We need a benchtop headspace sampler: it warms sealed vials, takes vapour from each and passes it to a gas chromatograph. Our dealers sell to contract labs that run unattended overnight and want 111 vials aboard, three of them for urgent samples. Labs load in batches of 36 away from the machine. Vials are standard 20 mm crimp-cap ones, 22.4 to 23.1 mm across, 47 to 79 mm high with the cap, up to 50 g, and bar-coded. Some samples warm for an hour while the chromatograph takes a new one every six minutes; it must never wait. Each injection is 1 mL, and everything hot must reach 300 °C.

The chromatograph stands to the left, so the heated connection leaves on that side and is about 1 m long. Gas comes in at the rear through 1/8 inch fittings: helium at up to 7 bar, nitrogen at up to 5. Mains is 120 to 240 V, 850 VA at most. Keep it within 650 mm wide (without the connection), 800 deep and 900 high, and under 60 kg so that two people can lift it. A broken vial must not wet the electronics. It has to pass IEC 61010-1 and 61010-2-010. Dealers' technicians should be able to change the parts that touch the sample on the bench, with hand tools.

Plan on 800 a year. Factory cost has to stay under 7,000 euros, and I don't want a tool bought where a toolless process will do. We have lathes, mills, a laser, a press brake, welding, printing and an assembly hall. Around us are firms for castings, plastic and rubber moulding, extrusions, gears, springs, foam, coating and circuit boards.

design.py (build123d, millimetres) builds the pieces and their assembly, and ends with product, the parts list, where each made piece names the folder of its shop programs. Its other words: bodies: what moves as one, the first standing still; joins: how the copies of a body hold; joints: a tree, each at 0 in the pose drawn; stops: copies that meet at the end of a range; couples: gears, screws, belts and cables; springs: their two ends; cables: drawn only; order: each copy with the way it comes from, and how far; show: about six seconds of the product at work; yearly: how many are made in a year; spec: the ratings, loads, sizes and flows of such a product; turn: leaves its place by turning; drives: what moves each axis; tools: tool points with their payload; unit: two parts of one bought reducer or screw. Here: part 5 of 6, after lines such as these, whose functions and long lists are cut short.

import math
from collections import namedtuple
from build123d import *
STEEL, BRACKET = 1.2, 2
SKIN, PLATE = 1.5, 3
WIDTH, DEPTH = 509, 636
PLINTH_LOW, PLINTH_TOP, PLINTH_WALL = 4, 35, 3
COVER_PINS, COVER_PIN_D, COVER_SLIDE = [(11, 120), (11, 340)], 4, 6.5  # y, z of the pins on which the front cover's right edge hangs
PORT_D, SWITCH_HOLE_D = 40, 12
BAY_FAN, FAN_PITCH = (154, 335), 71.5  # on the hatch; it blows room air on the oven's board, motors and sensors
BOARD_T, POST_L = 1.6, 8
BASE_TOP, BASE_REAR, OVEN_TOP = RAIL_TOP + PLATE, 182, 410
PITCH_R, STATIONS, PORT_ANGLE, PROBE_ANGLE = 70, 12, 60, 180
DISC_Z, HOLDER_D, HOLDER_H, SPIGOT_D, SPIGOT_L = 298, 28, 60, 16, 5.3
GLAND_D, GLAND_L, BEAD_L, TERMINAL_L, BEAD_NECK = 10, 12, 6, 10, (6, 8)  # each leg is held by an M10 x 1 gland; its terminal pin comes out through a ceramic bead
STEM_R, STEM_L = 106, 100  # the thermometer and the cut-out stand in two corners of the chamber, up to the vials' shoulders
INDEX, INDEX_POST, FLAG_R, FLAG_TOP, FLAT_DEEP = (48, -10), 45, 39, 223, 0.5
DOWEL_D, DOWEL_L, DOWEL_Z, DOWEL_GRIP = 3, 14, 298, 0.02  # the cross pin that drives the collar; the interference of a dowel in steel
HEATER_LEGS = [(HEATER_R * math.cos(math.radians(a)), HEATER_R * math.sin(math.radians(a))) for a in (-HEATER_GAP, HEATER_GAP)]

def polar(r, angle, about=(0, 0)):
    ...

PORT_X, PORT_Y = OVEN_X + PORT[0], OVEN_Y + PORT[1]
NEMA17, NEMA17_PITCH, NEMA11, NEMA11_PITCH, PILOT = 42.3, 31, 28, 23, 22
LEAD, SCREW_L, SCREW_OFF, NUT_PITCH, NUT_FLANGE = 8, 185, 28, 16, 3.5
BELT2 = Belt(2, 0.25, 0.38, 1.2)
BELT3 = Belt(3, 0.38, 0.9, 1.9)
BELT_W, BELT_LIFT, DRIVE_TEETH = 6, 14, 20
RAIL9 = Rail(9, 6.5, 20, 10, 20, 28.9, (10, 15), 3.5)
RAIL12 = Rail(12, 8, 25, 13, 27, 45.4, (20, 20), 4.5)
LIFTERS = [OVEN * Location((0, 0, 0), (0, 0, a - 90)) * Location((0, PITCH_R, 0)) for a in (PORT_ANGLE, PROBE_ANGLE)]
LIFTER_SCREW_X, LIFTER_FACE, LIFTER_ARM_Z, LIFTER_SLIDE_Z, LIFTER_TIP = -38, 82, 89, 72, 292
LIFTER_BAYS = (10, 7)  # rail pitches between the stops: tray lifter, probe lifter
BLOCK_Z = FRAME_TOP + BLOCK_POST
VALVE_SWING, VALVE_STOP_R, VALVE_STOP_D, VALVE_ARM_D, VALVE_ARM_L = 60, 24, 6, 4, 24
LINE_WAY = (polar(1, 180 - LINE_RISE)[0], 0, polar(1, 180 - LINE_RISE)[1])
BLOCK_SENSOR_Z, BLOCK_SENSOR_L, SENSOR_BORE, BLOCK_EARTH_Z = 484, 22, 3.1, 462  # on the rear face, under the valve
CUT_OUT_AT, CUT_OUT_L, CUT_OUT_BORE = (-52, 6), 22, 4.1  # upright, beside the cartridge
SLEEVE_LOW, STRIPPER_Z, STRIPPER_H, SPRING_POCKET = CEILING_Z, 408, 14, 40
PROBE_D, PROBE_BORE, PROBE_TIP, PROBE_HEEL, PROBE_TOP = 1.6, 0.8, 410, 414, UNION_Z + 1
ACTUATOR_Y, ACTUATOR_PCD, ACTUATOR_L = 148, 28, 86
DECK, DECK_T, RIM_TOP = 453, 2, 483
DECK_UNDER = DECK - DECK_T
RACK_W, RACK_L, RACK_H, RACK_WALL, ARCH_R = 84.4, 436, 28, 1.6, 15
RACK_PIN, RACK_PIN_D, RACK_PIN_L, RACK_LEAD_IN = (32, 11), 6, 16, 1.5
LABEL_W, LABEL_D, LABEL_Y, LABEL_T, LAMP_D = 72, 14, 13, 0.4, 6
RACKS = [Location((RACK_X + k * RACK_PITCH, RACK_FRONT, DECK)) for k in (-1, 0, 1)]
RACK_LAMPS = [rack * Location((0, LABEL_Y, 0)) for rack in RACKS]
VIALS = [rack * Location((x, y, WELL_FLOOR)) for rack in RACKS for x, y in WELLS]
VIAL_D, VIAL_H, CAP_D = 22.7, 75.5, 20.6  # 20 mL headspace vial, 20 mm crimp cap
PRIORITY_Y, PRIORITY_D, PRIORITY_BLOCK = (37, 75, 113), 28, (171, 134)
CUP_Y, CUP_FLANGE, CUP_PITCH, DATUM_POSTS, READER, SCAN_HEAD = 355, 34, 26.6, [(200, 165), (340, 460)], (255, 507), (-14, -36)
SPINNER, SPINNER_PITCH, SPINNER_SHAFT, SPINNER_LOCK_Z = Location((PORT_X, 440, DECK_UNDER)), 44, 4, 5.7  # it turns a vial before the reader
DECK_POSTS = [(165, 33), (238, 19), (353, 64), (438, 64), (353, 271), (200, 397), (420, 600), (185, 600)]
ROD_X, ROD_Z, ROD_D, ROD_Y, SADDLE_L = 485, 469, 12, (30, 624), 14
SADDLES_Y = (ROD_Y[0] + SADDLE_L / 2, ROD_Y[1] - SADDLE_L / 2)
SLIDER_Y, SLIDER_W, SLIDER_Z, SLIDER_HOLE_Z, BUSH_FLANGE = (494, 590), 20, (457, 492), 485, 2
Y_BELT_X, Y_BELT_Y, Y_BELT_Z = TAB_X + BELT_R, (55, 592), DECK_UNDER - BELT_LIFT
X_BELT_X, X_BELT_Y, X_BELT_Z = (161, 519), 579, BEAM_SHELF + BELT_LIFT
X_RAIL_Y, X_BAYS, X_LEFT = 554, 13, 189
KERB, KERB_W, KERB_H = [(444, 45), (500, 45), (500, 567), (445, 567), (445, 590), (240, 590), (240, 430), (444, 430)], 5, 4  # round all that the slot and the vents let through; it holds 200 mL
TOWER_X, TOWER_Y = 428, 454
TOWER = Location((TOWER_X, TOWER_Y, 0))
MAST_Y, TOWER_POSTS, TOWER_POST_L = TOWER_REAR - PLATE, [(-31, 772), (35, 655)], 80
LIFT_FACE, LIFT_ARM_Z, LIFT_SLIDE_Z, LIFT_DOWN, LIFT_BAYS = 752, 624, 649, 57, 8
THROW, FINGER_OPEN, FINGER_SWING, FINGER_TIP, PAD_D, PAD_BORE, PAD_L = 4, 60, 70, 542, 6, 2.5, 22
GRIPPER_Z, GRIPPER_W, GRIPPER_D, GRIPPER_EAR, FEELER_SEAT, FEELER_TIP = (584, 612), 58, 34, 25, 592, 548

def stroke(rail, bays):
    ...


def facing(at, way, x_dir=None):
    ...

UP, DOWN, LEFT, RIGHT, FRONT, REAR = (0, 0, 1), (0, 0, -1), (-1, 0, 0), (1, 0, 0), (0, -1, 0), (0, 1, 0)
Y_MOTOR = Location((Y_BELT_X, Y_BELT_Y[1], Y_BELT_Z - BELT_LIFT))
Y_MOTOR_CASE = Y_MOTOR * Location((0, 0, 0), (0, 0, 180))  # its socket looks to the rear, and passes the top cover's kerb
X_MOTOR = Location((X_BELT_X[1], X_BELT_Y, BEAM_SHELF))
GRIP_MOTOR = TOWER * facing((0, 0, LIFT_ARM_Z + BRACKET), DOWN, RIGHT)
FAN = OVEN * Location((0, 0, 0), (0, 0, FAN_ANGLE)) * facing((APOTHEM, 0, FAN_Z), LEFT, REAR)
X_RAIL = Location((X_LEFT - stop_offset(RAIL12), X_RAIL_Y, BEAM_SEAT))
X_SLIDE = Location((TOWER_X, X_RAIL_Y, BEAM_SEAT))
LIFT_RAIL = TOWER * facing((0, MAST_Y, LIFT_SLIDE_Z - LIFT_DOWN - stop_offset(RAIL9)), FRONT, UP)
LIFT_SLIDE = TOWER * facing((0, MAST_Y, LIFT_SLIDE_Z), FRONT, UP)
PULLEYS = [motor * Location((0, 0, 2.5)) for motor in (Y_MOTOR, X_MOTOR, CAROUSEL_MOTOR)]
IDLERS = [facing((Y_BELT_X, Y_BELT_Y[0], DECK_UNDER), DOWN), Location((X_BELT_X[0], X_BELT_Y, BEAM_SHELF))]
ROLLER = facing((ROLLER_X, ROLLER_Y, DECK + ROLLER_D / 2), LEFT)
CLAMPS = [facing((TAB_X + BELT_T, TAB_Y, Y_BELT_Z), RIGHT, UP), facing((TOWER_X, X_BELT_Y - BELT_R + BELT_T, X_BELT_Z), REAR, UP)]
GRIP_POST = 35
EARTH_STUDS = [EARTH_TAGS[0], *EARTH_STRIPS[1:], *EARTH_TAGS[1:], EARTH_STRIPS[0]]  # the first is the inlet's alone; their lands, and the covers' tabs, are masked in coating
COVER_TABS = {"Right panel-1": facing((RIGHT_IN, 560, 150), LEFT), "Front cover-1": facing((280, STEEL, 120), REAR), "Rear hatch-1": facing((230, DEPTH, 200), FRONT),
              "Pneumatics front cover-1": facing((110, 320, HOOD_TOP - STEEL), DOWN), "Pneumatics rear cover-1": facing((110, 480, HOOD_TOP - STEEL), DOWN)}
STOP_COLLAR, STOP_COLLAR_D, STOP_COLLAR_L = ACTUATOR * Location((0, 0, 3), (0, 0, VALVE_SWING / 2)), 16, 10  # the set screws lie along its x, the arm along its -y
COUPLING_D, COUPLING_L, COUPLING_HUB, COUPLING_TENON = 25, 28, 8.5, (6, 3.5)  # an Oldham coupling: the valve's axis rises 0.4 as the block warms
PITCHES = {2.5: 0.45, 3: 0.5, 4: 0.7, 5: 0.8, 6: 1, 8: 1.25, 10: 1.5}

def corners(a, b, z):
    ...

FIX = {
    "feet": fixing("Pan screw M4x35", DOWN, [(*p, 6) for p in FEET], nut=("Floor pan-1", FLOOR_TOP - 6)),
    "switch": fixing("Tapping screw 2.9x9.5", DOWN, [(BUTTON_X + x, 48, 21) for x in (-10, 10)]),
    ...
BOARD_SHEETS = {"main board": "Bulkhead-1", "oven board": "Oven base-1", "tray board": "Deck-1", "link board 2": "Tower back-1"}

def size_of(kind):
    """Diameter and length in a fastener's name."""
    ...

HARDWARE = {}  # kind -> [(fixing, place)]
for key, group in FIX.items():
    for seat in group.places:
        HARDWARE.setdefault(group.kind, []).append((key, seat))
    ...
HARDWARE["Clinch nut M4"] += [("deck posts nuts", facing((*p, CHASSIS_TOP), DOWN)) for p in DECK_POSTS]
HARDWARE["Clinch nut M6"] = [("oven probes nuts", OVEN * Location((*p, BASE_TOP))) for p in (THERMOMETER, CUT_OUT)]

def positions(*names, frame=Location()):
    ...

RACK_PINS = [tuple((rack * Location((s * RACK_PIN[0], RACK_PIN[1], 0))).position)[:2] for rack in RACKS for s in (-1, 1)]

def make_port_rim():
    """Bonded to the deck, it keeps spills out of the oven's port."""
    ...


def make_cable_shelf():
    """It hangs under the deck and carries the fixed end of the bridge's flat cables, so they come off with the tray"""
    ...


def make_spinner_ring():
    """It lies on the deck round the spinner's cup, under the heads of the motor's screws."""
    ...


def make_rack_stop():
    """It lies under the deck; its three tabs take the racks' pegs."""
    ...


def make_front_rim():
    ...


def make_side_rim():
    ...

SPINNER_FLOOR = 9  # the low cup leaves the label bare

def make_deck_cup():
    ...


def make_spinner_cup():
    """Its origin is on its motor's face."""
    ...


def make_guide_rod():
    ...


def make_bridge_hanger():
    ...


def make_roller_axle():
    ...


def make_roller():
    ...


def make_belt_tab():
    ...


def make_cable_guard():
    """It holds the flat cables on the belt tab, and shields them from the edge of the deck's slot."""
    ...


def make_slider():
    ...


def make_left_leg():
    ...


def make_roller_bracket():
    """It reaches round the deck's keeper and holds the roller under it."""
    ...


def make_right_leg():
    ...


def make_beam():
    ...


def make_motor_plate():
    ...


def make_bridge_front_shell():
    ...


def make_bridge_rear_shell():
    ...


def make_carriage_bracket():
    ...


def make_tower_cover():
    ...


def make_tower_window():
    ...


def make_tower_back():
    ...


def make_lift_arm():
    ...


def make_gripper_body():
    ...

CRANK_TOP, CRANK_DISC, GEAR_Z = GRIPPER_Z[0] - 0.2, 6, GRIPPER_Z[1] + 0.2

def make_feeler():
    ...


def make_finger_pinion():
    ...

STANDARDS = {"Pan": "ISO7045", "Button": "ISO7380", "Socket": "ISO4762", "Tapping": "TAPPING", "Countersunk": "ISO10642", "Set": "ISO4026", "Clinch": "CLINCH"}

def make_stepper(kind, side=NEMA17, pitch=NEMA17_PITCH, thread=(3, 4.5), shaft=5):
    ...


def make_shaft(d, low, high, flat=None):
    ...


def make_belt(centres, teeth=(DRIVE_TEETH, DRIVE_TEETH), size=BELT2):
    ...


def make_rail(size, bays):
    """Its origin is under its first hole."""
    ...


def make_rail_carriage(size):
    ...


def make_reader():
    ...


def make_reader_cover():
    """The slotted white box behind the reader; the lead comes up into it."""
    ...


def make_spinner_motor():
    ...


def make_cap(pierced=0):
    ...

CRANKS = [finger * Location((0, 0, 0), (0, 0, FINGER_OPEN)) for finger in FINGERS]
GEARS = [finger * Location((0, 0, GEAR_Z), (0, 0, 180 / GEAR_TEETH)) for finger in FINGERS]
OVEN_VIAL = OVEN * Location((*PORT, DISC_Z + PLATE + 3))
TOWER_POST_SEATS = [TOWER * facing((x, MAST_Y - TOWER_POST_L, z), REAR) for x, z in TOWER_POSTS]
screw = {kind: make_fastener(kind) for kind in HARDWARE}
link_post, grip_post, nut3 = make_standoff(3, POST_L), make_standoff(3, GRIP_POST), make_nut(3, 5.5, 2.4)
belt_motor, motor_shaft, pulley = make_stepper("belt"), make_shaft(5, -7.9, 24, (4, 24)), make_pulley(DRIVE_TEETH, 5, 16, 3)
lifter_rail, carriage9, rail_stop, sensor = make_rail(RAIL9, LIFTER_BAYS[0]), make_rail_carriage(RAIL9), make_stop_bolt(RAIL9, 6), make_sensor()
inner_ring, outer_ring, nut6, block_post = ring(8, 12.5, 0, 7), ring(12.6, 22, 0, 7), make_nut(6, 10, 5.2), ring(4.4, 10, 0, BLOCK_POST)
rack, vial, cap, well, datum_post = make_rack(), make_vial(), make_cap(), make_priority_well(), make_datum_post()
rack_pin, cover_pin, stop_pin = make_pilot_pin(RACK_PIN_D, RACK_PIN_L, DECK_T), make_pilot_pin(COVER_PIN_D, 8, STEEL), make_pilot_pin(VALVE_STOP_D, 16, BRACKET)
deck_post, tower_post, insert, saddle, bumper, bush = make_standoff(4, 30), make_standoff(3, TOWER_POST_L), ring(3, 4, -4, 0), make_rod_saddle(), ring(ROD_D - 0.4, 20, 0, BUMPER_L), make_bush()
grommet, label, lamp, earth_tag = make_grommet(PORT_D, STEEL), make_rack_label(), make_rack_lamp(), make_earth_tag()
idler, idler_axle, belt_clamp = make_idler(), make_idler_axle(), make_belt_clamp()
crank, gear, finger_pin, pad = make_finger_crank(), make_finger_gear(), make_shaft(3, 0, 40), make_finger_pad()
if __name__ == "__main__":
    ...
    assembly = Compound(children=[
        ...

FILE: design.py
        Location((PORT_X, PORT_Y, DECK)) * make_port_rim(),  # Port rim-1
        Location() * make_front_rim(),  # Front rim-1
        Location() * make_side_rim(),  # Side rim-1
        *[Location((PORT_X, y, DECK)) * well for y in PRIORITY_Y],  # Priority well
        Location((PORT_X, CUP_Y, DECK)) * make_deck_cup(),  # Deck cup-1
        SPINNER * make_spinner_cup(),  # Spinner cup-1
        SPINNER * Location((0, 0, DECK_T)) * make_spinner_ring(),  # Spinner ring-1
        *[facing((x, y, DECK_UNDER - 1), DOWN) * nut3 for x, y, _ in positions("spinner")],  # Spinner nut
        SPINNER * make_spinner_motor(),  # Spinner motor-1
        SPINNER * make_shaft(SPINNER_SHAFT, -5.9, SPINNER_FLOOR - 0.5, (3, SPINNER_FLOOR)),  # Spinner shaft-1
        Location() * make_rack_stop(),  # Rack stop-1
        Location() * make_cable_shelf(),  # Cable shelf-1
        *[Location((*p, DECK)) * datum_post for p in DATUM_POSTS],  # Datum post
        Location((*READER, DECK)) * make_reader(),  # Barcode reader-1
        Location((*READER, DECK)) * make_reader_cover(),  # Reader cover-1
        *[Location((*p, DECK_UNDER)) * rack_pin for p in RACK_PINS],  # Rack pin
        *[place * rack for place in RACKS],  # Rack
        *[place * label for place in RACKS],  # Rack label
        *[place * lamp for place in RACK_LAMPS],  # Rack lamp
        *[place * facing((0, 0, -DECK_T), DOWN) * nut6 for place in RACK_LAMPS],  # Lamp nut
        *[place * vial for place in (*VIALS, OVEN_VIAL)],  # Vial
        *[place * cap for place in VIALS],  # Vial cap
        OVEN_VIAL * make_cap(PROBE_D),  # Pierced cap-1
        Location((ROD_X, 0, ROD_Z)) * make_guide_rod(),  # Guide rod-1
        *[Location((ROD_X, y, DECK)) * saddle for y in SADDLES_Y],  # Rod saddle
        facing((ROD_X, ROD_Y[0] + SADDLE_L, ROD_Z), REAR) * bumper,  # Bumper-1
        facing((ROD_X, ROD_Y[1] - SADDLE_L, ROD_Z), FRONT) * bumper,  # Bumper-2
        Y_MOTOR * make_bridge_hanger(),  # Bridge hanger-1
        *[place * belt_motor for place in (Y_MOTOR_CASE, X_MOTOR)],  # Belt motor
        *[place * motor_shaft for place in (Y_MOTOR, X_MOTOR)],  # Belt motor shaft
        *[place * pulley for place in PULLEYS[:2]],  # Drive pulley
        *[place * idler for place in IDLERS],  # Idler
        *[place * idler_axle for place in IDLERS],  # Idler axle
        *[place * belt_clamp for place in CLAMPS],  # Belt clamp
        Location((Y_BELT_X, Y_BELT_Y[0], Y_BELT_Z), (0, 0, 90)) * make_belt(Y_BELT_Y[1] - Y_BELT_Y[0]),  # Bridge belt-1
        Location((X_BELT_X[0], X_BELT_Y, X_BELT_Z)) * make_belt(X_BELT_X[1] - X_BELT_X[0]),  # Carriage belt-1
        Location() * make_slider(),  # Slider-1

        *[facing((ROD_X, y, ROD_Z), way) * bush for y, way in zip(SLIDER_Y, (FRONT, REAR))],  # Bush
        Location() * make_belt_tab(),  # Belt tab-1
        Location() * make_cable_guard(),  # Cable guard-1
        Location() * make_left_leg(),  # Left leg-1
        Location() * make_right_leg(),  # Right leg-1
        ROLLER * make_roller(),  # Roller-1
        ROLLER * make_roller_axle(),  # Roller axle-1
        Location() * make_roller_bracket(),  # Roller bracket-1
        Location() * make_beam(),  # Beam-1
        Location() * make_motor_plate(),  # Motor plate-1
        X_RAIL * make_rail(RAIL12, X_BAYS),  # Carriage rail-1
        X_SLIDE * make_rail_carriage(RAIL12),  # Carriage slide-1
        Location() * make_bridge_front_shell(),  # Bridge front shell-1
        Location() * make_bridge_rear_shell(),  # Bridge rear shell-1
        TOWER * make_carriage_bracket(),  # Carriage bracket-1
        TOWER * make_tower_back(),  # Tower back-1
        TOWER * make_tower_cover(),  # Tower cover-1
        TOWER * make_tower_window(),  # Tower window-1
        *[place * insert for place in TOWER_POST_SEATS],  # Insert
        *[place * tower_post for place in TOWER_POST_SEATS],  # Tower standoff
        LIFT_RAIL * make_rail(RAIL9, LIFT_BAYS),  # Lift rail-1
        LIFT_SLIDE * carriage9,  # Lift slide-1
        TOWER * make_lift_arm(),  # Lift arm-1
        GRIP_MOTOR * make_stepper("grip", NEMA11, NEMA11_PITCH, (2.5, 2.5)),  # Grip motor-1
        GRIP_MOTOR * make_shaft(5, -7.9, 20),  # Grip motor shaft-1
        TOWER * Location((0, 0, GEAR_Z + 0.3)) * make_finger_pinion(),  # Finger pinion-1
        TOWER * make_gripper_body(),  # Gripper body-1
        TOWER * make_feeler(),  # Feeler-1
        *[place * crank for place in CRANKS],  # Finger crank
        *[place * gear for place in GEARS],  # Finger gear
        *[place * Location((THROW, 0, CRANK_TOP - 40)) * finger_pin for place in CRANKS],  # Finger pin
        *[place * Location((THROW, 0, FINGER_TIP)) * pad for place in CRANKS],  # Finger pad
        *[place * screw["Board standoff"] for _, place in HARDWARE["Board standoff"]],  # Board standoff
        *[place * screw["Button screw M3x10"] for _, place in HARDWARE["Button screw M3x10"]],  # Button screw M3x10
        *[place * screw["Button screw M3x5"] for _, place in HARDWARE["Button screw M3x5"]],  # Button screw M3x5
        *[place * screw["Button screw M3x6"] for _, place in HARDWARE["Button screw M3x6"]],  # Button screw M3x6
        *[place * screw["Button screw M3x8"] for _, place in HARDWARE["Button screw M3x8"]],  # Button screw M3x8
        *[place * screw["Button screw M4x6"] for _, place in HARDWARE["Button screw M4x6"]],  # Button screw M4x6
        *[place * screw["Button screw M4x8"] for _, place in HARDWARE["Button screw M4x8"]],  # Button screw M4x8
        *[place * screw["Clinch nut M3"] for _, place in HARDWARE["Clinch nut M3"]],  # Clinch nut M3
        *[place * screw["Clinch nut M4"] for _, place in HARDWARE["Clinch nut M4"]],  # Clinch nut M4
        *[place * screw["Clinch nut M6"] for _, place in HARDWARE["Clinch nut M6"]],  # Clinch nut M6
        *[place * screw["Countersunk screw M4x16"] for _, place in HARDWARE["Countersunk screw M4x16"]],  # Countersunk screw M4x16
        *[place * screw["Countersunk screw M4x30"] for _, place in HARDWARE["Countersunk screw M4x30"]],  # Countersunk screw M4x30
        *[place * screw["Pan screw M3x10"] for _, place in HARDWARE["Pan screw M3x10"]],  # Pan screw M3x10
        *[place * screw["Pan screw M3x4"] for _, place in HARDWARE["Pan screw M3x4"]],  # Pan screw M3x4
        *[place * screw["Pan screw M3x5"] for _, place in HARDWARE["Pan screw M3x5"]],  # Pan screw M3x5
        *[place * screw["Pan screw M3x6"] for _, place in HARDWARE["Pan screw M3x6"]],  # Pan screw M3x6
        *[place * screw["Pan screw M3x8"] for _, place in HARDWARE["Pan screw M3x8"]],  # Pan screw M3x8
        *[place * screw["Pan screw M4x10"] for _, place in HARDWARE["Pan screw M4x10"]],  # Pan screw M4x10
        *[place * screw["Pan screw M4x16"] for _, place in HARDWARE["Pan screw M4x16"]],  # Pan screw M4x16
        *[place * screw["Pan screw M4x35"] for _, place in HARDWARE["Pan screw M4x35"]],  # Pan screw M4x35
        *[place * screw["Pan screw M4x6"] for _, place in HARDWARE["Pan screw M4x6"]],  # Pan screw M4x6
        *[place * screw["Pan screw M4x8"] for _, place in HARDWARE["Pan screw M4x8"]],  # Pan screw M4x8
        *[place * screw["Rivet 4x6"] for _, place in HARDWARE["Rivet 4x6"]],  # Rivet 4x6
        *[place * screw["Rivet 4x8"] for _, place in HARDWARE["Rivet 4x8"]],  # Rivet 4x8
        *[place * screw["Set screw M3x4"] for _, place in HARDWARE["Set screw M3x4"]],  # Set screw M3x4
        *[place * screw["Set screw M4x5"] for _, place in HARDWARE["Set screw M4x5"]],  # Set screw M4x5
        *[place * screw["Set screw M4x6"] for _, place in HARDWARE["Set screw M4x6"]],  # Set screw M4x6
        *[place * screw["Socket screw M2.5x4"] for _, place in HARDWARE["Socket screw M2.5x4"]],  # Socket screw M2.5x4
        *[place * screw["Socket screw M3x10"] for _, place in HARDWARE["Socket screw M3x10"]],  # Socket screw M3x10
        *[place * screw["Socket screw M3x30"] for _, place in HARDWARE["Socket screw M3x30"]],  # Socket screw M3x30
        *[place * screw["Socket screw M3x5"] for _, place in HARDWARE["Socket screw M3x5"]],  # Socket screw M3x5
        *[place * screw["Socket screw M3x6"] for _, place in HARDWARE["Socket screw M3x6"]],  # Socket screw M3x6
        *[place * screw["Socket screw M3x8"] for _, place in HARDWARE["Socket screw M3x8"]],  # Socket screw M3x8
        *[place * screw["Socket screw M4x10"] for _, place in HARDWARE["Socket screw M4x10"]],  # Socket screw M4x10
        *[place * screw["Socket screw M4x16"] for _, place in HARDWARE["Socket screw M4x16"]],  # Socket screw M4x16
        *[place * screw["Socket screw M4x30"] for _, place in HARDWARE["Socket screw M4x30"]],  # Socket screw M4x30
        *[place * screw["Tapping screw 2.2x6.5"] for _, place in HARDWARE["Tapping screw 2.2x6.5"]],  # Tapping screw 2.2x6.5
        *[place * screw["Tapping screw 2.9x13"] for _, place in HARDWARE["Tapping screw 2.9x13"]],  # Tapping screw 2.9x13
        *[place * screw["Tapping screw 2.9x9.5"] for _, place in HARDWARE["Tapping screw 2.9x9.5"]],  # Tapping screw 2.9x9.5
    ])


def copies(name, *numbers):
    return [f"{name}-{n}" for n in numbers]


def fasteners(*names, only=slice(None)):
    """The copies that make up the named fixings."""
    return [copy for name in names for copy in [f"{kind}-{n}" for kind, row in HARDWARE.items() for n, (key, _) in enumerate(row, 1) if key == name][only]]


def direction(place, way=UP):
    return [round(v, 4) + 0.0 for v in (place * Location(way)).position - place.position]


def point(place, *p):
    return [round(v, 3) for v in (place * Location(p)).position]


def put(names, way=UP, travel=60, **words):
    return {"put": [names] if isinstance(names, str) else names, **({} if "path" in words or "in_place" in words else {"from": list(way), "travel": travel}), **words}


def fasten(*names, only=slice(None)):
    """A step for each direction from which the fasteners of these fixings go in."""
    ways = {}
    for name in names:
        for kind, row in HARDWARE.items():
            for copy, place in [(f"{kind}-{n}", place) for n, (key, place) in enumerate(row, 1) if key == name][only]:
                ways.setdefault((tuple(direction(place)), size_of(kind)[-1] + 4 if kind != "Board standoff" else 12), []).append(copy)
    return [put(row, way, travel) for (way, travel), row in ways.items()]


NUT_SHEETS = {**{name: group.nut[0] for name, group in FIX.items() if group.nut}, **BOARD_SHEETS, "deck posts": "Top cover-1", "oven probes": "Oven base-1"}


def with_nuts(sheet):
    """A sheet and the nuts and standoffs that are pressed into it."""
    return [put(sheet), *fasten(*[name + " nuts" for name, holder in NUT_SHEETS.items() if holder == sheet])]


def built(name, steps, way=UP, travel=500, **words):
    """A group that is built on the bench and then put in."""
    return [{"group": name, "steps": steps}, put("@" + name, way, travel, **words)]


def nutted(sheet, way=UP, travel=500, **words):
    return built(sheet.lower().replace("-", " "), with_nuts(sheet), way, travel, **words)


def earthed(n, terminal, screw):
    """The terminal, the lock washer and the screw of the n-th earth stud."""
    way = direction(EARTH_STUDS[n - 1])
    return [put(terminal, way, 15), put(f"Lock washer-{n}", way, 15), *fasten(screw)]


def tabbed(cover, way=UP, travel=200, **words):
    """A cover, with the earth tab that is welded on before it is coated."""
    n = list(COVER_TABS).index(cover) + 1
    return built(cover.lower().replace("-", " "), [put(cover), put(f"Earth tab-{n}", direction(COVER_TABS[cover]), 15)], way, travel, **words)


def lifter_steps(n):
    frame, one = LIFTERS[n - 1], slice(n - 1, n)
    two, three, four = (slice(k * (n - 1), k * n) for k in (2, 3, 4))
    front = direction(frame, FRONT)
    return built(f"lifter {n}", [
        put(f"Lifter mast-{n}"), put([f"Lifter rail-{n}", f"Lifter slide-{n}"], front), *fasten("lifter rails", only=three), put(copies("Rail stop", 2 * n - 1, 2 * n), front, 15),
        put(f"Home sensor-{n}", front), *fasten("sensors", only=one),
        *built(f"lifter drive {n}", [put([f"Screw motor-{n}", f"Lead screw-{n}", f"Lead nut-{n}"]), *nutted(f"Motor bracket-{n}", UP, 200), *fasten("screw motors", only=four),
                                      put(f"Lifter arm-{n}", UP, 220), *fasten("lifter nuts", only=two)], front, 80),
        *fasten(f"motor bracket {n}"), *fasten("slides", only=four), put(f"Lifter rod-{n}", path=[[0, 0, 4], [60 * v for v in front]]),
        put(f"Washer-{n}", DOWN, 10), *fasten("lifter rods", only=one)], DOWN, 80)


def belt_drive_steps(n, bracket, screws):
    return [put([f"Belt motor-{n}", f"Belt motor shaft-{n}"]), *bracket, *fasten(screws), put(f"Drive pulley-{n}", UP, 40), *fasten("pulleys", only=slice(n - 1, n))]


def idler_steps(n, way):
    return built(f"idler {n}", [put(f"Idler axle-{n}"), put(f"Idler-{n}", [-v for v in way], 30)], way, 40)


FOUR = (1, 2, 3, 4)
FAN_OUT = direction(FAN, DOWN)
HEATED, OLDHAM = f"Vial-{len(VIALS) + 1}", [*copies("Coupling hub", 1, 2), "Coupling disc-1"]
OVEN_STEPS = [
    *with_nuts("Oven base-1"), put(copies("Rod bush", 1, 2), UP, 20),
    # A stepped sleeve presses the shaft and its bearing's outer ring in together, while an anvil backs the lower inner ring through the housing's open end
    *built("spindle", [put("Bearing housing-1"), put(["Bearing outer ring-1", "Bearing inner ring-1"]), put("Bearing spacer-1"),
                       *built("spindle shaft", [put("Carousel shaft-1"), put("Dowel-1", FRONT, 20), put(["Bearing inner ring-2", "Bearing outer ring-2"], DOWN)], UP, 70)], DOWN, 70), *fasten("housing"),
    put("Carousel pulley-1", DOWN), *fasten("big pulley"), *earthed(4, "Earth tag-2", "oven earth"),
    *built("carousel drive", [put(["Carousel motor-1", "Carousel motor shaft-1"]), put("Carousel hanger-1", UP, 40), *fasten("carousel motor"), put("Carousel pinion-1", UP, 40),
                              *fasten("carousel pulley")], DOWN), *fasten("carousel hanger"), put("Carousel belt-1", in_place="wound"),
    put("Standoff-1", DOWN), put("Home sensor-3", DOWN), *fasten("sensors", only=slice(2, 3)), put("Index flag-1", DOWN), *fasten("flag"), put(["Thermometer-1", "Thermal cut-out-1"], DOWN, 110),
    *lifter_steps(1), *lifter_steps(2), *fasten("masts"),
    put("Floor pad-1", UP, 120), *nutted("Oven skin-1", UP, 160), *nutted("Oven fan skin-1", UP, 160), *fasten("skin"),
    put(copies("Wall pad", 1, 2, 3, 4, 5), UP, 140), put("Fan pad-1", UP, 140), *built("tub", [put("Oven floor-1"), put("Oven liner-1"), put("Oven liner-2")], UP, 140),
    put(["Oven heater-1", *copies("Heater bead", 1, 2), *copies("Heater terminal", 1, 2)], UP, 180), put(copies("Heater nut", 1, 2), DOWN, 30),
    put(["Oven fan motor-1", "Oven fan shaft-1"], FAN_OUT, 60), *fasten("fan"), put("Oven impeller-1", path=[direction(FAN, (0, 0, 14)), [0, 0, 120]]), *fasten("impeller"),
    *built("carousel", [put("Carousel disc-1"), put("Carousel collar-1"), *fasten("collar"), put(copies("Vial holder", *range(1, STATIONS + 1))),
                        put(copies("Circlip", *range(1, STATIONS + 1)), DOWN, 10)], UP, 140), put("Washer-3", UP, 90), *fasten("collar lock"),
    put(HEATED, UP, 120), put("Pierced cap-1", UP, 20), *built("ceiling", [put("Oven ceiling-1"), put("Port sleeve-1", UP, 10)], UP, 60), put("Roof pad-1"),
    *built("oven top", [*with_nuts("Oven top-1"),
                        *built("shutter drive", [put("Shutter plate-1"), put(["Shutter motor-1", "Shutter motor shaft-1"], DOWN), *fasten("shutter motor")], UP, 60),
                        *fasten("shutter plate"), put("Sensor post-1"), put("Home sensor-4"), *fasten("shutter sensor"),
                        *built("shutter", [put("Shutter-1"), put("Shutter seal-1", DOWN), put("Shutter hub-1"), *fasten("shutter")], UP, 40), *fasten("shutter lock"),
                        put("Vial guide-1"), *fasten("guide")], UP, 80), *fasten("lid", "lid left"),
    put("Motor board-1", REAR), *fasten("oven board")]
PNEUMATICS_STEPS = [
    *with_nuts("Pneumatics frame-1"), put(copies("Hood stud", *FOUR), RIGHT, 10), put(copies("Grommet", 3, 4), UP, 200), *earthed(2, "Earth strip-2", "frame earth"), put("Thermal base-1", UP, 200),
    put(copies("Block post", 1, 2, 3), UP, 200),
    *built("sampling block", [put("Valve block-1"), put(["Six-port valve-1", "Valve rotor-1"], FRONT, 170), *fasten("valve"), put("Sample loop-1", FRONT),
                              put(["Block heater-1", "Block cut-out-1"]), put("Block thermometer-1", REAR), *fasten("cartridge"), *earthed(5, "Earth tag-3", "block earth"),
                              *built("probe", [put("Probe-1"), put("Probe tip-1", DOWN, 10), put("Probe fitting-1", UP, 30)], UP, 140), put("Probe cover-1"), *fasten("probe cover"),
                              put("Stripper spring-1", DOWN), put("Stripper-1", DOWN), put("Probe sleeve-1", DOWN), *fasten("sleeve"), put(OLDHAM, REAR)], UP, 230), *fasten("block"),
    *built("valve drive", [*with_nuts("Actuator bracket-1"), put(copies("Valve stop", 1, 2), REAR, 20), put(["Valve motor-1", "Valve motor shaft-1"], REAR), *fasten("actuator"),
                           *built("stop collar", [put("Stop collar-1"), put("Valve arm-1", direction(STOP_COLLAR, FRONT), 15)], FRONT, 40), *fasten("stop collar")], path=[[0, 14, 0], [0, 0, 200]]),
    *fasten("actuator foot", "coupling"),
    *built("flow module", [put("Flow manifold-1"), put([*copies("Gas valve", 1, 2), *copies("Pressure sensor", 1, 2), "Flow sensor-1"]), put(copies("Tube fitting", 1, 2), REAR),
                           put(copies("Tube fitting", 3, 4), FRONT)], UP, 200),
    *built("vent module", [put("Vent manifold-1"), put([*copies("Gas valve", 3, 4), "Port plug-3"]), put(copies("Tube fitting", 5, 6), REAR), put(["Tube fitting-7", "Port plug-1"], FRONT),
                           put("Port plug-2", RIGHT)], UP, 200), *fasten("manifolds"),
    put(copies("Gas union", 1, 2, 3), REAR), put(copies("Union nut", 1, 2, 3), FRONT, 20)]
GRIPPER_STEPS = [put("Gripper body-1"), put("Dowel-2", DOWN, 15), put("Feeler-1", UP, 90),
                 *[step for n in FOUR for step in built(f"finger {n}", [put(f"Finger crank-{n}"), put(f"Finger pin-{n}", DOWN), put(f"Finger pad-{n}", DOWN)], DOWN, 80)],
                 put(copies("Finger gear", *FOUR)), put("Feeler sensor-1", REAR, 20)]
TOWER_STEPS = [
    *with_nuts("Tower back-1"), put("Link board-2", FRONT), *fasten("link board 2"), *nutted("Carriage bracket-1", REAR, 60), *fasten("tower"), put("Cable clip-4"), put("Cable clip-5", FRONT),
    put(["Lift rail-1", "Lift slide-1"], FRONT), *fasten("lift rail"), put(copies("Rail stop", 5, 6), FRONT, 15),
    put("Home sensor-7", FRONT), *fasten("sensors", only=slice(4, 5)),
    *built("lift drive", [put(["Screw motor-3", "Lead screw-3", "Lead nut-3"]), *nutted("Motor bracket-3", DOWN, 200), *fasten("screw motors", only=slice(8, 12)),
                          put("Lift arm-1", DOWN, 120), *fasten("lift nut")], FRONT, 80), *fasten("motor bracket 3"), *fasten("slides", only=slice(8, 12)),
    put(["Grip motor-1", "Grip motor shaft-1"]), *fasten("grip motor"), put("Cable clip-6", UP, 30), put("Finger pinion-1", DOWN), *built("gripper", GRIPPER_STEPS, DOWN, 120), *fasten("gripper"),
    put(copies("Grip standoff", 1, 2), UP, 40), put("Link board-3", FRONT), *fasten("link board 3")]
BRIDGE_STEPS = [
    put("Beam-1"), put(["Carriage rail-1", "Carriage slide-1"]), *fasten("carriage rail"), put(copies("Carriage stop", 1, 2), UP, 15), put("Home sensor-6"), *fasten("sensors", only=slice(3, 4)),
    put("Left leg-1", LEFT), *fasten("left leg"), put("Right leg-1", RIGHT), *fasten("right leg"),
    put(copies("Link standoff", 1, 2), RIGHT, 15), put("Link board-1", RIGHT), *fasten("link board 1"),
    *idler_steps(2, UP), *fasten("carriage idler"),
    *built("carriage drive", belt_drive_steps(2, [put("Motor plate-1", UP, 40), put("Cable clip-3")], "carriage motor"), UP, 80), *fasten("motor plate"),
    *built("tower", TOWER_STEPS, UP, 150), *fasten("carriage"), put("Carriage belt-1", in_place="wound"), put("Belt clamp-2", UP, 40), *fasten("carriage clamp"),
    *built("slider", [put("Slider-1"), put("Bush-1", FRONT), put("Bush-2", REAR)], LEFT, 40), *fasten("slider"),
    put("Guide rod-1", FRONT, 650), put("Bumper-1", FRONT), put("Bumper-2", REAR)]
TRAY_STEPS = [
    *with_nuts("Deck-1"), put(copies("Rack pin", *range(1, 7)), DOWN), put(copies("Rack lamp", 1, 2, 3)), put(copies("Lamp nut", 1, 2, 3), DOWN, 15),
    put([*copies("Priority well", 1, 2, 3), "Port rim-1", "Deck cup-1", *copies("Datum post", 1, 2), "Barcode reader-1", "Reader cover-1"]), *fasten("wells", "cup", "datum posts", "reader"),
    put(["Spinner motor-1", "Spinner shaft-1"], DOWN), put("Spinner ring-1"), *fasten("spinner"), put(copies("Spinner nut", 1, 2), DOWN, 30),
    put("Spinner cup-1"), *fasten("spinner lock"), *nutted("Rack stop-1", DOWN, 40), *fasten("rack stop"),
    put("Tray board-1", DOWN), *fasten("tray board"), *built("cable shelf", [*with_nuts("Cable shelf-1"), put("Cable clip-1", UP, 15)], DOWN, 40), *fasten("cable shelf"),
    put("Home sensor-5", DOWN), *fasten("bridge sensor"),
    *built("bridge drive", belt_drive_steps(1, nutted("Bridge hanger-1", UP, 40), "bridge motor"), DOWN, 60), *fasten("bridge hanger"), *idler_steps(1, DOWN), *fasten("bridge idler"),
    put(copies("Rod saddle", 1, 2)), *built("bridge", BRIDGE_STEPS, UP, 120), *fasten("rod"),
    *built("roller", [put("Roller axle-1"), put("Roller-1", RIGHT, 20), put("Roller bracket-1", RIGHT, 20), *fasten("roller")], RIGHT, 30), *fasten("roller bracket"),
    *built("belt tab", [*with_nuts("Belt tab-1"), put("Cable clip-2", UP, 20)], path=[[0, -30, 0], [0, 0, -80]]), put("Cable guard-1", path=[[0, 0, 6], [-40, 0, 0]]), *fasten("tab"),
    put("Bridge belt-1", in_place="wound"), put("Belt clamp-1", path=[[0, 0, -20], [0, -30, 0], [0, 0, -60]]), *fasten("bridge clamp"),
    put("Side rim-1", RIGHT), *fasten("side rim"), put("Front rim-1", UP, 80), *fasten("front rim")]
KEYPAD_STEPS = [put("Bezel-1"), put("Display window-1", FRONT), put("Key mat-1", REAR), put("Key board-1", REAR), *fasten("keys"), put("Display-1", REAR), *fasten("display"),
                *built("keypad panel", [*with_nuts("Keypad panel-1"), put(copies("Cover pin", 1, 2), RIGHT, 12)], REAR, 60), *fasten("bezel")]
ORDER = [
    put("Plinth-1"), put("Power switch-1", path=[[0, 7, 0], [0, 0, -40]]), *fasten("switch"), *nutted("Floor pan-1", UP, 60), put("Switch grommet-1", UP, 10),
    put("Switch cover-1", DOWN, 20), *fasten("switch cover"), put(copies("Foot", *FOUR), DOWN), *fasten("feet"),
    *built("left wall", [*with_nuts("Left wall-1"), *nutted("Oven rail-1", RIGHT, 60), *fasten("left rail")], LEFT, 60), *fasten("left seam"),
    *built("bulkhead", [*with_nuts("Bulkhead-1"), put(copies("Grommet", 1, 2), RIGHT, 10), *nutted("Oven rail-2", LEFT, 60), *fasten("right rail")]), *fasten("bulkhead foot"),
    put(["Power supply-1", *copies("Heater relay", 1, 2, 3), "Fuse block-1", "Main board-1"], RIGHT), *fasten("supply", "relays", "fuses", "main board"), *earthed(3, "Earth strip-3", "bulkhead earth"),
    *built("rear panel", [*with_nuts("Rear panel-1"), put("Mains inlet-1", REAR), put(["LAN socket-1", "Remote socket-1", "Cooling fan-1"], FRONT), *fasten("inlet", "sockets", "cooler"),
                          *earthed(1, "Earth tag-1", "earth"), *earthed(6, "Earth strip-1", "rear earth")], REAR, 80), *fasten("rear seam", "corner seam", "bulkhead rear"),
    put("Transformer-1", UP, 400), *fasten("transformer"), put("Heater contactor-1", RIGHT), *fasten("contactor"), *built("keypad", KEYPAD_STEPS, FRONT, 80), *fasten("keypad seam", "keypad foot"),
    *built("oven", OVEN_STEPS, FRONT, 420), *fasten("oven left", "oven right"), put("Frame spacer-1"), *built("pneumatics", PNEUMATICS_STEPS, UP, 80), *fasten("frame left", "frame rear", "frame post"),
    *nutted("Top cover-1", UP, 120), put("Tray grommet-1", UP, 10), *fasten("top middle", "top rear", "top front"), put([*copies("Deck standoff", *range(1, len(DECK_POSTS) + 1)), "Spill kerb-1"]),
    *built("hatch", [*tabbed("Rear hatch-1"), put("Cooling fan-2", FRONT), *fasten("bay fan")], REAR, 60), *fasten("hatch"),
    *tabbed("Front cover-1", path=[[-COVER_SLIDE, 0, 0], [0, -60, 0]]), *fasten("front cover"),
    *built("tray", TRAY_STEPS, UP, 250), *fasten("deck", only=slice(-2)), *fasten("deck", only=slice(-2, None)),  # its leads are fed down as it comes, and plugged into the main board from the open side
    *tabbed("Right panel-1", turn={"at": [WIDTH, 0, PLINTH_TOP], "axis": list(REAR), "angle": 1.5}, path=[[0, 0, 10], [60, 0, 0]]), *fasten("right front", "right rear"),
    put("Bridge front shell-1", path=[[0, 0.4, 0], [0, 0, 320]]), put("Bridge rear shell-1", REAR), *fasten("shells", "rear shell"),
    *built("tower cover", [put("Tower cover-1"), put("Tower window-1", REAR, 120), put(copies("Insert", 1, 2), REAR, 90), put(copies("Tower standoff", 1, 2), REAR, 90)], FRONT, 130),
    *fasten("tower cover"), put("Transfer line-1", [round(v, 4) for v in LINE_WAY]), *fasten("line"), put("Valve cover-1", path=[[0, -25, 0], [0, 0, 200]]), *fasten("valve cover"), put("Thermal hood-1", UP, 200),
    *tabbed("Pneumatics rear cover-1"), *fasten("hood rear"), *tabbed("Pneumatics front cover-1"), *fasten("hood front"),
    *[step for n in (1, 2, 3) for step in built(f"rack {n}", [
        put(f"Rack-{n}"), put(f"Rack label-{n}", UP, 10), put(copies("Vial", *range(36 * n - 35, 36 * n + 1))), put(copies("Vial cap", *range(36 * n - 35, 36 * n + 1)), UP, 20)],
        turn={"at": point(RACKS[n - 1], 0, RACK_L, 0), "axis": list(RIGHT), "angle": -2.3}, path=[[0, -40, 1.6], [0, 0, 100]])],  # the peg goes in first, then the front comes down on its pins
]

WHITE, MOULDED = "#e6e4e3 paint", "#e6e4e3 plastic"
AL_SHEET, AL_BAR, COVERS = "aluminium 5052-H32", "aluminium 6061-T6", "PC-ABS V0"
MADE = [
    ("steel DC01", WHITE, "Left wall, Rear panel, Rear hatch, Front cover, Keypad panel, Right panel, Pneumatics frame, Pneumatics front cover, Pneumatics rear cover"),
    ("galvanised steel DX51D", "zinc steel", "Floor pan, Bulkhead, Oven rail"),
    ("structural steel S355", "zinc steel", "Carousel hanger, Bridge hanger, Motor bracket, Lifter arm, Actuator bracket, Belt tab, Belt clamp, Motor plate, Carriage bracket, Lift arm, "
                                            "Roller bracket, Rack stop"),
    ("alloy steel 42CrMo4", "blackened steel", "Finger crank"),
    ("stainless steel 304", "stainless steel", "Shutter plate, Shutter, Stripper spring"),
    ("stainless steel 316", "stainless steel", "Probe, Probe tip"),
    ("stainless steel 303", "stainless steel", "Carousel shaft, Carousel collar, Feeler, Lifter rod, Probe sleeve, Stop collar, Guide rod, Idler axle, Roller axle"),
    (AL_SHEET, "aluminium", "Top cover, Deck, Oven base, Oven skin, Oven fan skin, Oven liner, Oven top, Carousel disc, Lifter mast, Valve cover, Index flag, Oven floor, Oven ceiling, Probe cover, "
                            "Cable shelf, Spinner ring"),
    (AL_SHEET, WHITE, "Tower back"),
    (AL_SHEET, "black anodised aluminium", "Left leg, Right leg"),
    (AL_BAR, "aluminium", "Bearing housing, Bearing spacer, Shutter hub, Vial holder, Valve block, Flow manifold, Vent manifold, Priority well, Deck cup, Datum post, "
                          "Rod saddle, Slider, Spinner cup, Cable guard"),
    ("aluminium 6063-T6", "#4b4f55 paint", "Beam"),
    ("aluminium 6063-T6", WHITE, "Side rim"),
    ("aluminium 6063-T6", "aluminium", "Port sleeve, Port rim"),
    ("brass C360", "brass", "Finger gear, Finger pinion, Stripper"),
    ("acetal (POM)", "black plastic", "Idler, Roller, Gripper body"),
    ("PC V0", "black plastic", "Switch cover"),
    (COVERS, MOULDED, "Plinth, Bezel, Front rim, Bridge front shell, Bridge rear shell, Tower cover"),
    ("PC", "#0c0d0f plastic", "Display window, Tower window"),
    ("PBT-GF30", "#333438 plastic", "Rack"),
    ("PPS-GF40", "black plastic", "Vial guide"),
    ("silicone", "#c4c5ca plastic", "Key mat"),
    ("silicone", "black rubber", "Finger pad"),
    ("foam", "#d8c9a4 plastic", "Thermal hood, Thermal base"),
    ("felt", "#b8986a plastic", "Floor pad, Roof pad, Wall pad, Fan pad, Shutter seal"),
    ("FR4", "green plastic", "Main board, Motor board, Tray board, Link board, Key board"),
]


def thread(d, at, way, length, male=False, pitch=None):
    return {"male": male, "d": d, "pitch": pitch or PITCHES[d], "from": list(at), "to": [a + w * length for a, w in zip(at, way)]}


def bought(name, material, finish, grams=None, threads=(), **words):
    return {"bought": name, "material": material, "finish": finish, **({"grams": grams} if grams else {}), **({"threads": list(threads)} if threads else {}), **words}


def stepper(case, shaft, name, grams, pitch=NEMA17_PITCH, size=(3, 4.5)):
    return {case: bought(name, "laminated steel", "black paint", grams, [thread(size[0], p, DOWN, size[1]) for p in corners(pitch, pitch, 0)]), shaft: bought(name, "stainless steel 303", "steel")}


def guide(rail, slide, name, size):
    return {rail: bought(name, "bearing steel", "steel"), slide: bought(name, "bearing steel", "steel", None, [thread(3, p, DOWN, 3.4) for p in corners(*size.holes, size.top)])}


def screw_in(name, material, finish, d, stud, grams=None):
    return bought(name, material, finish, grams, [thread(d, (0, 0, 0), DOWN, stud, True)])


def standoff(d, long):
    return bought(f"hexagon standoff M{d} x {long}, male-female", "aluminium", "aluminium", None, [thread(d, (0, 0, 0), DOWN, 5, True), thread(d, (0, 0, long), DOWN, min(8, long - 2))])


def pulley_entry(teeth, bore, hub_d, lock, size=BELT2):
    return bought(f"flanged timing pulley with one set screw, {size.pitch} mm pitch, {teeth} teeth, bore {bore}", "aluminium", "aluminium", None, [thread(lock, (hub_d / 2, 0, 3.5), LEFT, (hub_d - bore) / 2)])


def fastener_entry(kind):
    family, size = kind.split()[0], kind.split()[-1]
    if family == "Rivet":
        return bought(f"steel blind rivet {size.replace('x', ' x ')}, dome head, as set", "mild steel", "zinc steel", set=True)
    return {"bought": f"STANDOFF M3x{POST_L}" if family == "Board" else f"{STANDARDS[family]} {size}"}


SCREW_STEPPER = "lead screw stepper motor 17 x 40, Tr8 x 8, 185 long, 0.42 N m, 1.7 A"
FAN_NAME, VALVE_NAME, VALVE_MOTOR = "oven fan motor 24 V 6 W, long shaft", "six-port two-position valve, 1/16 in, 300 psi, 350 C, 4 in standoff", "planetary gear motor 36 with encoder, 24 V 8 W, 1:139, 30 rpm, 2 N m"
READER_NAME = "barcode reader module with scan head and vented lead cover, 24 V 5 W"
COUPLING_NAME = "Oldham coupling 25 x 28, bores 6, for set screws, PEEK disc, 4 N m, offset to 2 mm"
HEATER_NAME = "ring tubular heater 230 V 400 W, with two glands M10 x 1 and ceramic-insulated terminal pins M3"
SPINNER_MOTOR = "flat spur gear motor 34 x 22, 24 V 1.5 W, 60 rpm, 0.05 N m"
BOUGHT = {
    **stepper("Belt motor", "Belt motor shaft", "hybrid stepper motor with socket, NEMA 17 face, 34 long, 0.26 N m, 1.3 A", 220),
    **stepper("Carousel motor", "Carousel motor shaft", "hybrid stepper motor with socket, NEMA 17 face, 48 long, 0.55 N m, 1.7 A", 350),
    **stepper("Shutter motor", "Shutter motor shaft", "hybrid stepper motor with socket, NEMA 17 face, 40 long, 0.42 N m, 1.7 A, class H (180 C)", 280),
    **stepper("Grip motor", "Grip motor shaft", "hybrid stepper motor with socket, NEMA 11 face, 32 long, 0.06 N m, 0.7 A", 110, NEMA11_PITCH, (2.5, 2.5)),
    **stepper("Screw motor", "Lead screw", SCREW_STEPPER, 275),
    "Lead nut": bought(SCREW_STEPPER, "brass", "brass", None, [thread(3, (x * NUT_PITCH / 2, 0, 0), UP, NUT_FLANGE) for x in (-1, 1)]),
    **guide("Lifter rail", "Lifter slide", "profile rail and carriage miniature 9, standard, 210 long", RAIL9),
    **guide("Lift rail", "Lift slide", "profile rail and carriage miniature 9, standard, 170 long", RAIL9),
    **guide("Carriage rail", "Carriage slide", "profile rail and carriage miniature 12, long, 335 long", RAIL12),
    **{name: screw_in(f"stop bolt M3 x {stud} for miniature rails, head 6", "steel", "blackened steel", 3, stud) for name, stud in (("Rail stop", 6), ("Carriage stop", 8))},
    "Circlip": bought("shaft circlip DIN 471 16 x 1, groove 15.2 x 1.1", "stainless spring steel 301", "steel", 0.76, flexible=True), "Cable clip": bought("self-adhesive flat cable clip 10 x 10, for 7 x 2.5", "PA6", "white plastic"),
    "Drive pulley": pulley_entry(DRIVE_TEETH, 5, 16, 3), "Carousel pinion": pulley_entry(16, 5, 13, 3, BELT3), "Carousel pulley": pulley_entry(60, 8, 22, 4, BELT3),
    **{name: bought(f"timing belt GT2, {size.pitch} mm pitch, 6 wide, endless, {long} long", "rubber", "black rubber", flexible=True)
       for name, size, long in (("Carousel belt", BELT3, 318), ("Bridge belt", BELT2, 1114), ("Carriage belt", BELT2, 756))},
    **{name: bought("high-temperature ball bearing 608-2Z C4, 8 x 22 x 7, PFPE grease, to 250 C", "bearing steel", "steel") for name in ("Bearing inner ring", "Bearing outer ring")},
    "Bush": bought("sintered flanged bush 12 x 16 x 14", "sintered bronze", "bronze"), "Bumper": bought("rubber buffer ring for a 12 mm rod, 20 x 8", "rubber", "black rubber"),
    "Home sensor": bought("side-looking reflective optical sensor 5 V with plug, 2 to 8 mm", "PBT", "black plastic", 2), "Sensor post": bought("steatite insulating spacer 3.4 x 8 x 20", "ceramic", "white plastic", 2.2),
    "Feeler sensor": screw_in("inductive proximity sensor M5 with lock nut, 5 V, 1.5 mm", "stainless steel", "steel", 5, 11, 4),
    "Rod bush": bought("sintered flanged bush 8 x 12 x 12, with graphite, to 350 C", "sintered bronze", "bronze"), "Washer": bought("large washer M4, 12 x 1, ISO 7093", "stainless steel", "steel"),
    **{name: bought(f"self-clinching pilot pin {d} x {long}, cone tip", "stainless steel", "steel") for name, d, long in (("Rack pin", RACK_PIN_D, RACK_PIN_L), ("Cover pin", COVER_PIN_D, 8), ("Valve stop", VALVE_STOP_D, 16))},
    **{name: bought(f"hardened dowel pin {d} m6 x {long}, stainless, ISO 8734", "stainless steel 420", "steel") for name, d, long in (("Dowel", DOWEL_D, DOWEL_L), ("Valve arm", VALVE_ARM_D, VALVE_ARM_L))},
    "Hood stud": bought("steel shoulder rivet 4, shoulder 5 x 1.8, as set", "mild steel", "zinc steel", set=True),
    "Spinner motor": bought(SPINNER_MOTOR, "steel", "steel", 60), "Spinner shaft": bought(SPINNER_MOTOR, "stainless steel", "steel"),
    "Standoff": standoff(3, INDEX_POST), "Deck standoff": standoff(4, 30), "Tower standoff": standoff(3, TOWER_POST_L), "Insert": {"bought": "INSERT M3x4"},
    "Link standoff": standoff(3, POST_L), "Grip standoff": standoff(3, GRIP_POST), "Spinner nut": {"bought": "ISO4032 M3"},
    "Finger pin": bought("hardened dowel pin 3 m6 x 40, steel, ISO 8734", "hardened steel", "steel"), "Union nut": {"bought": "ISO4035 M8"},
    "Heater nut": bought("thin nut M10 x 1, stainless, ISO 8675", "stainless steel", "steel", None, [thread(GLAND_D, (0, 0, 0), UP, 5, pitch=1)]),
    **{name: bought(f"rubber grommet {d} for {t} mm sheet", "rubber", "black rubber", flexible=True)
       for name, d, t in (("Switch grommet", SWITCH_HOLE_D, STEEL), ("Grommet", PORT_D, STEEL), ("Tray grommet", PORT_D, SKIN))},
    "Foot": bought("rubber foot 26 x 10 with steel washer, for M4", "rubber", "black rubber"), "Frame spacer": bought("spacer sleeve 4.4 x 8 x 9.5", "stainless steel", "steel"),
    "Spill kerb": bought(f"self-adhesive EPDM strip {KERB_W} x {KERB_H}, 1.6 m, its corners mitred and bonded", "rubber EPDM", "black rubber"),
    "Block post": bought("steatite insulating spacer 4.4 x 10 x 20", "ceramic", "white plastic", 3.5),
    "Power switch": bought("latching mains push switch, two poles, 250 V 10 A, with cap", "PA6", MOULDED, 12),
    "Transformer": bought("mains transformer 850 VA, tapped 120 to 240 V, with thermal fuse", "laminated steel", "dark grey paint", 8200),
    "Power supply": bought("enclosed power supply 24 V 150 W with power factor correction", "aluminium", "aluminium", 480, [thread(3, (0, y, 0), RIGHT, 5) for y in (-39, 39)]),
    "Heater relay": bought("solid state relay 240 V 10 A, input 4 to 32 V", "PBT", "black plastic", 90),
    "Heater contactor": bought("mini contactor, three poles, normally open, 250 V 20 A, coil 24 V 1.8 W", "PA6", "dark grey plastic", 220),
    "Mains inlet": bought("IEC C14 inlet with line filter and two fuses T 5 A (T 10 A on 120 V)", "PA6", "black plastic", 90),
    "Fuse block": bought("covered fuse block for four 5 x 20 fuses, 250 V: T 2.5 A, T 1 A, T 0.8 A, T 2 A", "PA6", "black plastic", 35),
    **{name: bought(kind + ", with brass inserts M3", "PBT", "black plastic", 12, [thread(3, (x, 0, 0), FRONT, 6) for x in (-14, 14)])
       for name, kind in (("LAN socket", "panel socket RJ45 with serial-to-Ethernet server 5 V"), ("Remote socket", "panel socket 9 poles for remote start and stop"))},
    "Cooling fan": bought("fan 80 x 25, 24 V 2 W", "PBT", "black plastic", 85, [thread(4, p, UP, 10) for p in corners(FAN_PITCH, FAN_PITCH, 0)]),
    "Earth tag": bought("ring terminal M4, nickel plated", "copper", "steel"), "Earth strip": bought("earth strip for M4, with six blades 6.3 x 0.8, tinned", "brass", "steel"),
    "Earth tab": bought("stud-welded earth tab, blade 6.3 x 0.8", "mild steel", "steel"),
    "Lock washer": bought("toothed lock washer M4, DIN 6798 A", "stainless spring steel 301", "steel"),
    "Display": bought("vacuum fluorescent display module 5 V 2 W, serial, with five status lamps", "glass", "black plastic", 95),
    "Barcode reader": bought(READER_NAME, "aluminium", "aluminium", 420, [thread(4, (0, y, 0), UP, 6) for y in (-40, 40)]), "Reader cover": bought(READER_NAME, "aluminium", WHITE),
    "Oven heater": bought(HEATER_NAME, "stainless steel", "blackened steel", 130, [thread(GLAND_D, (*p, BASE_TOP), DOWN, GLAND_L, True, 1) for p in HEATER_LEGS]),
    "Heater bead": bought(HEATER_NAME, "ceramic", "white plastic"), "Heater terminal": bought(HEATER_NAME, "stainless steel", "steel"),
    "Block heater": bought("flanged cartridge heater 8 x 50, 230 V 150 W, with glass-braid leads", "stainless steel", "steel", 22),
    **{name: screw_in(f"screw-in Pt100 sensor M6, stem 3 x {long}, to 400 C", "stainless steel", "steel", 6, 7) for name, long in (("Thermometer", STEM_L), ("Block thermometer", BLOCK_SENSOR_L))},
    "Thermal cut-out": screw_in(f"screw-in thermal cut-out 340 C, stem 4 x {STEM_L}, 250 V 10 A, manual reset", "stainless steel", "steel", 6, 7),

    "Block cut-out": screw_in(f"screw-in thermal cut-out 340 C, stem 4 x {CUT_OUT_L}, ceramic head, 250 V 10 A, manual reset", "stainless steel", "steel", 6, 7),
    "Coupling hub": bought(COUPLING_NAME, "aluminium", "aluminium", None, [thread(4, (COUPLING_D / 2, 0, COUPLING_HUB / 2), LEFT, COUPLING_D / 2 - 3)]), "Coupling disc": bought(COUPLING_NAME, "PEEK", "#b9a98c plastic", 5),
    "Oven fan motor": bought(FAN_NAME, "steel", "steel", 160), "Oven fan shaft": bought(FAN_NAME, "stainless steel", "steel"),
    "Oven impeller": bought("radial impeller 56 x 10, bore 4, for a set screw", "stainless steel", "steel", None, [thread(3, (0, -5, 31), REAR, 3)]),
    "Six-port valve": bought(VALVE_NAME, "stainless steel", "stainless steel"), "Valve rotor": bought(VALVE_NAME, "stainless steel", "steel"),
    "Valve motor": bought(VALVE_MOTOR, "steel", "steel", 330, [thread(3, (*polar(ACTUATOR_PCD / 2, a), 0), DOWN, 6) for a in (45, 135, 225, 315)]), "Valve motor shaft": bought(VALVE_MOTOR, "steel", "steel"),
    "Sample loop": bought("sample loop 1 mL, 1/16 in, deactivated", "stainless steel 316", "stainless steel", 14),
    "Probe fitting": screw_in("zero dead volume union 1/16 in, M8 body", "stainless steel 316", "steel", 8, 8),
    "Gas valve": screw_in("miniature cartridge proportional solenoid valve M8, normally shut, 24 V 2 W", "stainless steel", "#d9c23a plastic", 8, 6, 45),
    "Pressure sensor": screw_in("pressure sensor 0 to 150 psi, M5, 5 V", "stainless steel", "black plastic", 5, 5, 8),
    "Flow sensor": screw_in("insertion thermal flow sensor 0 to 200 mL/min, M5, stem 2 x 22.5, 5 V", "stainless steel", "black plastic", 5, 5, 8),
    "Tube fitting": screw_in("compression fitting 1/16 in, M5", "stainless steel 316", "steel", 5, 5), "Port plug": screw_in("screw plug M5 with seal", "stainless steel 316", "steel", 5, 5),
    "Gas union": screw_in("bulkhead reducing union 1/8 to 1/16 in, compression", "brass", "brass", 8, 14),
    "Transfer line": bought("heated transfer line 1 m, 230 V 120 W, with heated snout, earthed braid, Pt100 and thermal cut-out 340 C", "foam", "#232120 rubber", 620),
    "Rack label": bought("self-adhesive write-on label", "PET", "#d5d6da plastic"), "Lamp nut": {"bought": "ISO4032 M6"},
    "Rack lamp": screw_in("LED panel lamp M6, 24 V 0.2 W, with leads", "PC", "#9fd63c plastic", LAMP_D, 10, 1),
    "Vial": bought("headspace vial 20 mL, 22.7 x 75.5", "glass", "clear", 15, prop=True), "Vial cap": bought("crimp cap 20 mm with septum", "aluminium", "aluminium", 1.5, prop=True),
    "Pierced cap": bought("crimp cap 20 mm with septum, as the probe pierces it", "aluminium", "aluminium", 1.5, prop=True),
    **{kind: fastener_entry(kind) for kind in HARDWARE},
}

SAMPLE = 36 + 3 * 8 + 2
SAMPLE_X, SAMPLE_Y, SAMPLE_Z = point(VIALS[SAMPLE - 1], 0, 0, 0)
SAMPLE_TURN = 1
SAMPLE_CENTRE = [(a + b) / 2 + side / (2 * math.tan(math.radians(SAMPLE_TURN / 2))) for a, b, side in ((SAMPLE_X, PORT_X, SAMPLE_Y - PORT_Y), (SAMPLE_Y, PORT_Y, PORT_X - SAMPLE_X))]
PICK, CARRY, GRASP, FEEL = -20, 66, 64, 5.5
LIFTER_STROKES = [stroke(RAIL9, bays) for bays in LIFTER_BAYS]
SINK = -24  # the fingers lower a vial so much further than into its rack, until the guide holds it upright
HAND_OVER, SEATED = SAMPLE_Z + SINK - LIFTER_TIP, DISC_Z + PLATE + 3 - SAMPLE_Z
X_RANGE = [X_LEFT - TOWER_X, round(X_LEFT - TOWER_X + stroke(RAIL12, X_BAYS), 2)]
LIFT_RANGE = [-LIFT_DOWN, round(stroke(RAIL9, LIFT_BAYS) - LIFT_DOWN, 2)]
FEELER_RANGE, STRIPPER_RANGE = [0, LIFT_ARM_Z + BRACKET - 20 - FEELER_SEAT - 3], [0, round(BLOCK_Z - STRIPPER_Z - STRIPPER_H, 2)]
PROBE_STEPS = (OVEN_VIAL.position.Z - LIFTER_TIP, STRIPPER_Z - OVEN_VIAL.position.Z - VIAL_H - 2.5, 16)  # up to the vial, with it to the stripper, and onto the probe
BELT_RATIO = 360 / (DRIVE_TEETH * BELT2.pitch)

BODIES = {
    "frame": [],
    "bridge": ["Slider-1", "Bush-1", "Bush-2", "Belt tab-1", "Belt clamp-1", "Left leg-1", "Right leg-1", "Roller axle-1", "Roller bracket-1", "Beam-1", "Motor plate-1", "Belt motor-2", "Idler axle-2",
               "Carriage belt-1", "Carriage rail-1", "Carriage stop-1", "Carriage stop-2", "Home sensor-6", "Cable clip-2", "Cable clip-3", "Bridge front shell-1", "Bridge rear shell-1",
               *fasteners("tab", "slider", "left leg", "right leg", "roller", "roller bracket", "motor plate", "carriage motor", "carriage idler", "carriage rail", "shells", "rear shell"),
               "Cable guard-1", "Link board-1", *copies("Link standoff", 1, 2), *fasteners("bridge clamp", "bridge clamp nuts", "link board 1"), fasteners("sensors")[3]],
    "carriage": ["Carriage slide-1", "Carriage bracket-1", "Belt clamp-2", "Tower back-1", "Tower cover-1", "Tower window-1", "Insert-1", "Insert-2", "Tower standoff-1", "Tower standoff-2",
                 "Lift rail-1", "Rail stop-5", "Rail stop-6", "Home sensor-7", "Cable clip-4", "Cable clip-5", "Motor bracket-3", "Screw motor-3", *fasteners("carriage", "tower", "lift rail", "tower cover"),
                 *fasteners("carriage clamp", "carriage clamp nuts", "motor bracket 3", "motor bracket 3 nuts"), *fasteners("screw motors")[8:], fasteners("sensors")[4],
                 "Link board-2", *fasteners("link board 2", "link board 2 nuts")],
    "lift": ["Lift slide-1", "Lift arm-1", "Lead nut-3", "Grip motor-1", "Gripper body-1", "Feeler sensor-1", "Dowel-2", "Cable clip-6", *fasteners("lift nut", "grip motor", "gripper"), *fasteners("slides")[8:],
             "Link board-3", *copies("Grip standoff", 1, 2), *fasteners("link board 3")],
    **{f"finger {n}": [f"{name}-{n}" for name in ("Finger crank", "Finger gear", "Finger pin", "Finger pad")] for n in FOUR},
    "grip rotor": ["Grip motor shaft-1", "Finger pinion-1"], "feeler": ["Feeler-1"], "lift screw": ["Lead screw-3"], "roller": ["Roller-1"],
    **{f"{axis} rotor": [f"Belt motor shaft-{n}", f"Drive pulley-{n}", fasteners("pulleys")[n - 1]] for n, axis in ((1, "bridge"), (2, "carriage"))},
    "bridge idler": ["Idler-1"], "carriage idler": ["Idler-2"],
    "shutter": ["Shutter-1", "Shutter seal-1", "Shutter hub-1", "Shutter motor shaft-1", *fasteners("shutter", "shutter lock")],
    "carousel": ["Carousel shaft-1", "Carousel disc-1", "Carousel collar-1", "Carousel pulley-1", *copies("Bearing inner ring", 1, 2), *copies("Vial holder", *range(1, STATIONS + 1)),
                 *copies("Circlip", *range(1, STATIONS + 1)), "Index flag-1", "Dowel-1", "Washer-3", *fasteners("collar", "collar lock", "big pulley", "flag")],
    "carousel rotor": ["Carousel motor shaft-1", "Carousel pinion-1", *fasteners("carousel pulley")],
    **{name: [f"Lifter slide-{n}", f"Lifter arm-{n}", f"Lifter rod-{n}", f"Washer-{n}", f"Lead nut-{n}", *fasteners("slides")[4 * n - 4:4 * n], *fasteners("lifter nuts")[2 * n - 2:2 * n], fasteners("lifter rods")[n - 1]]
       for n, name in ((1, "tray lifter"), (2, "probe lifter"))},
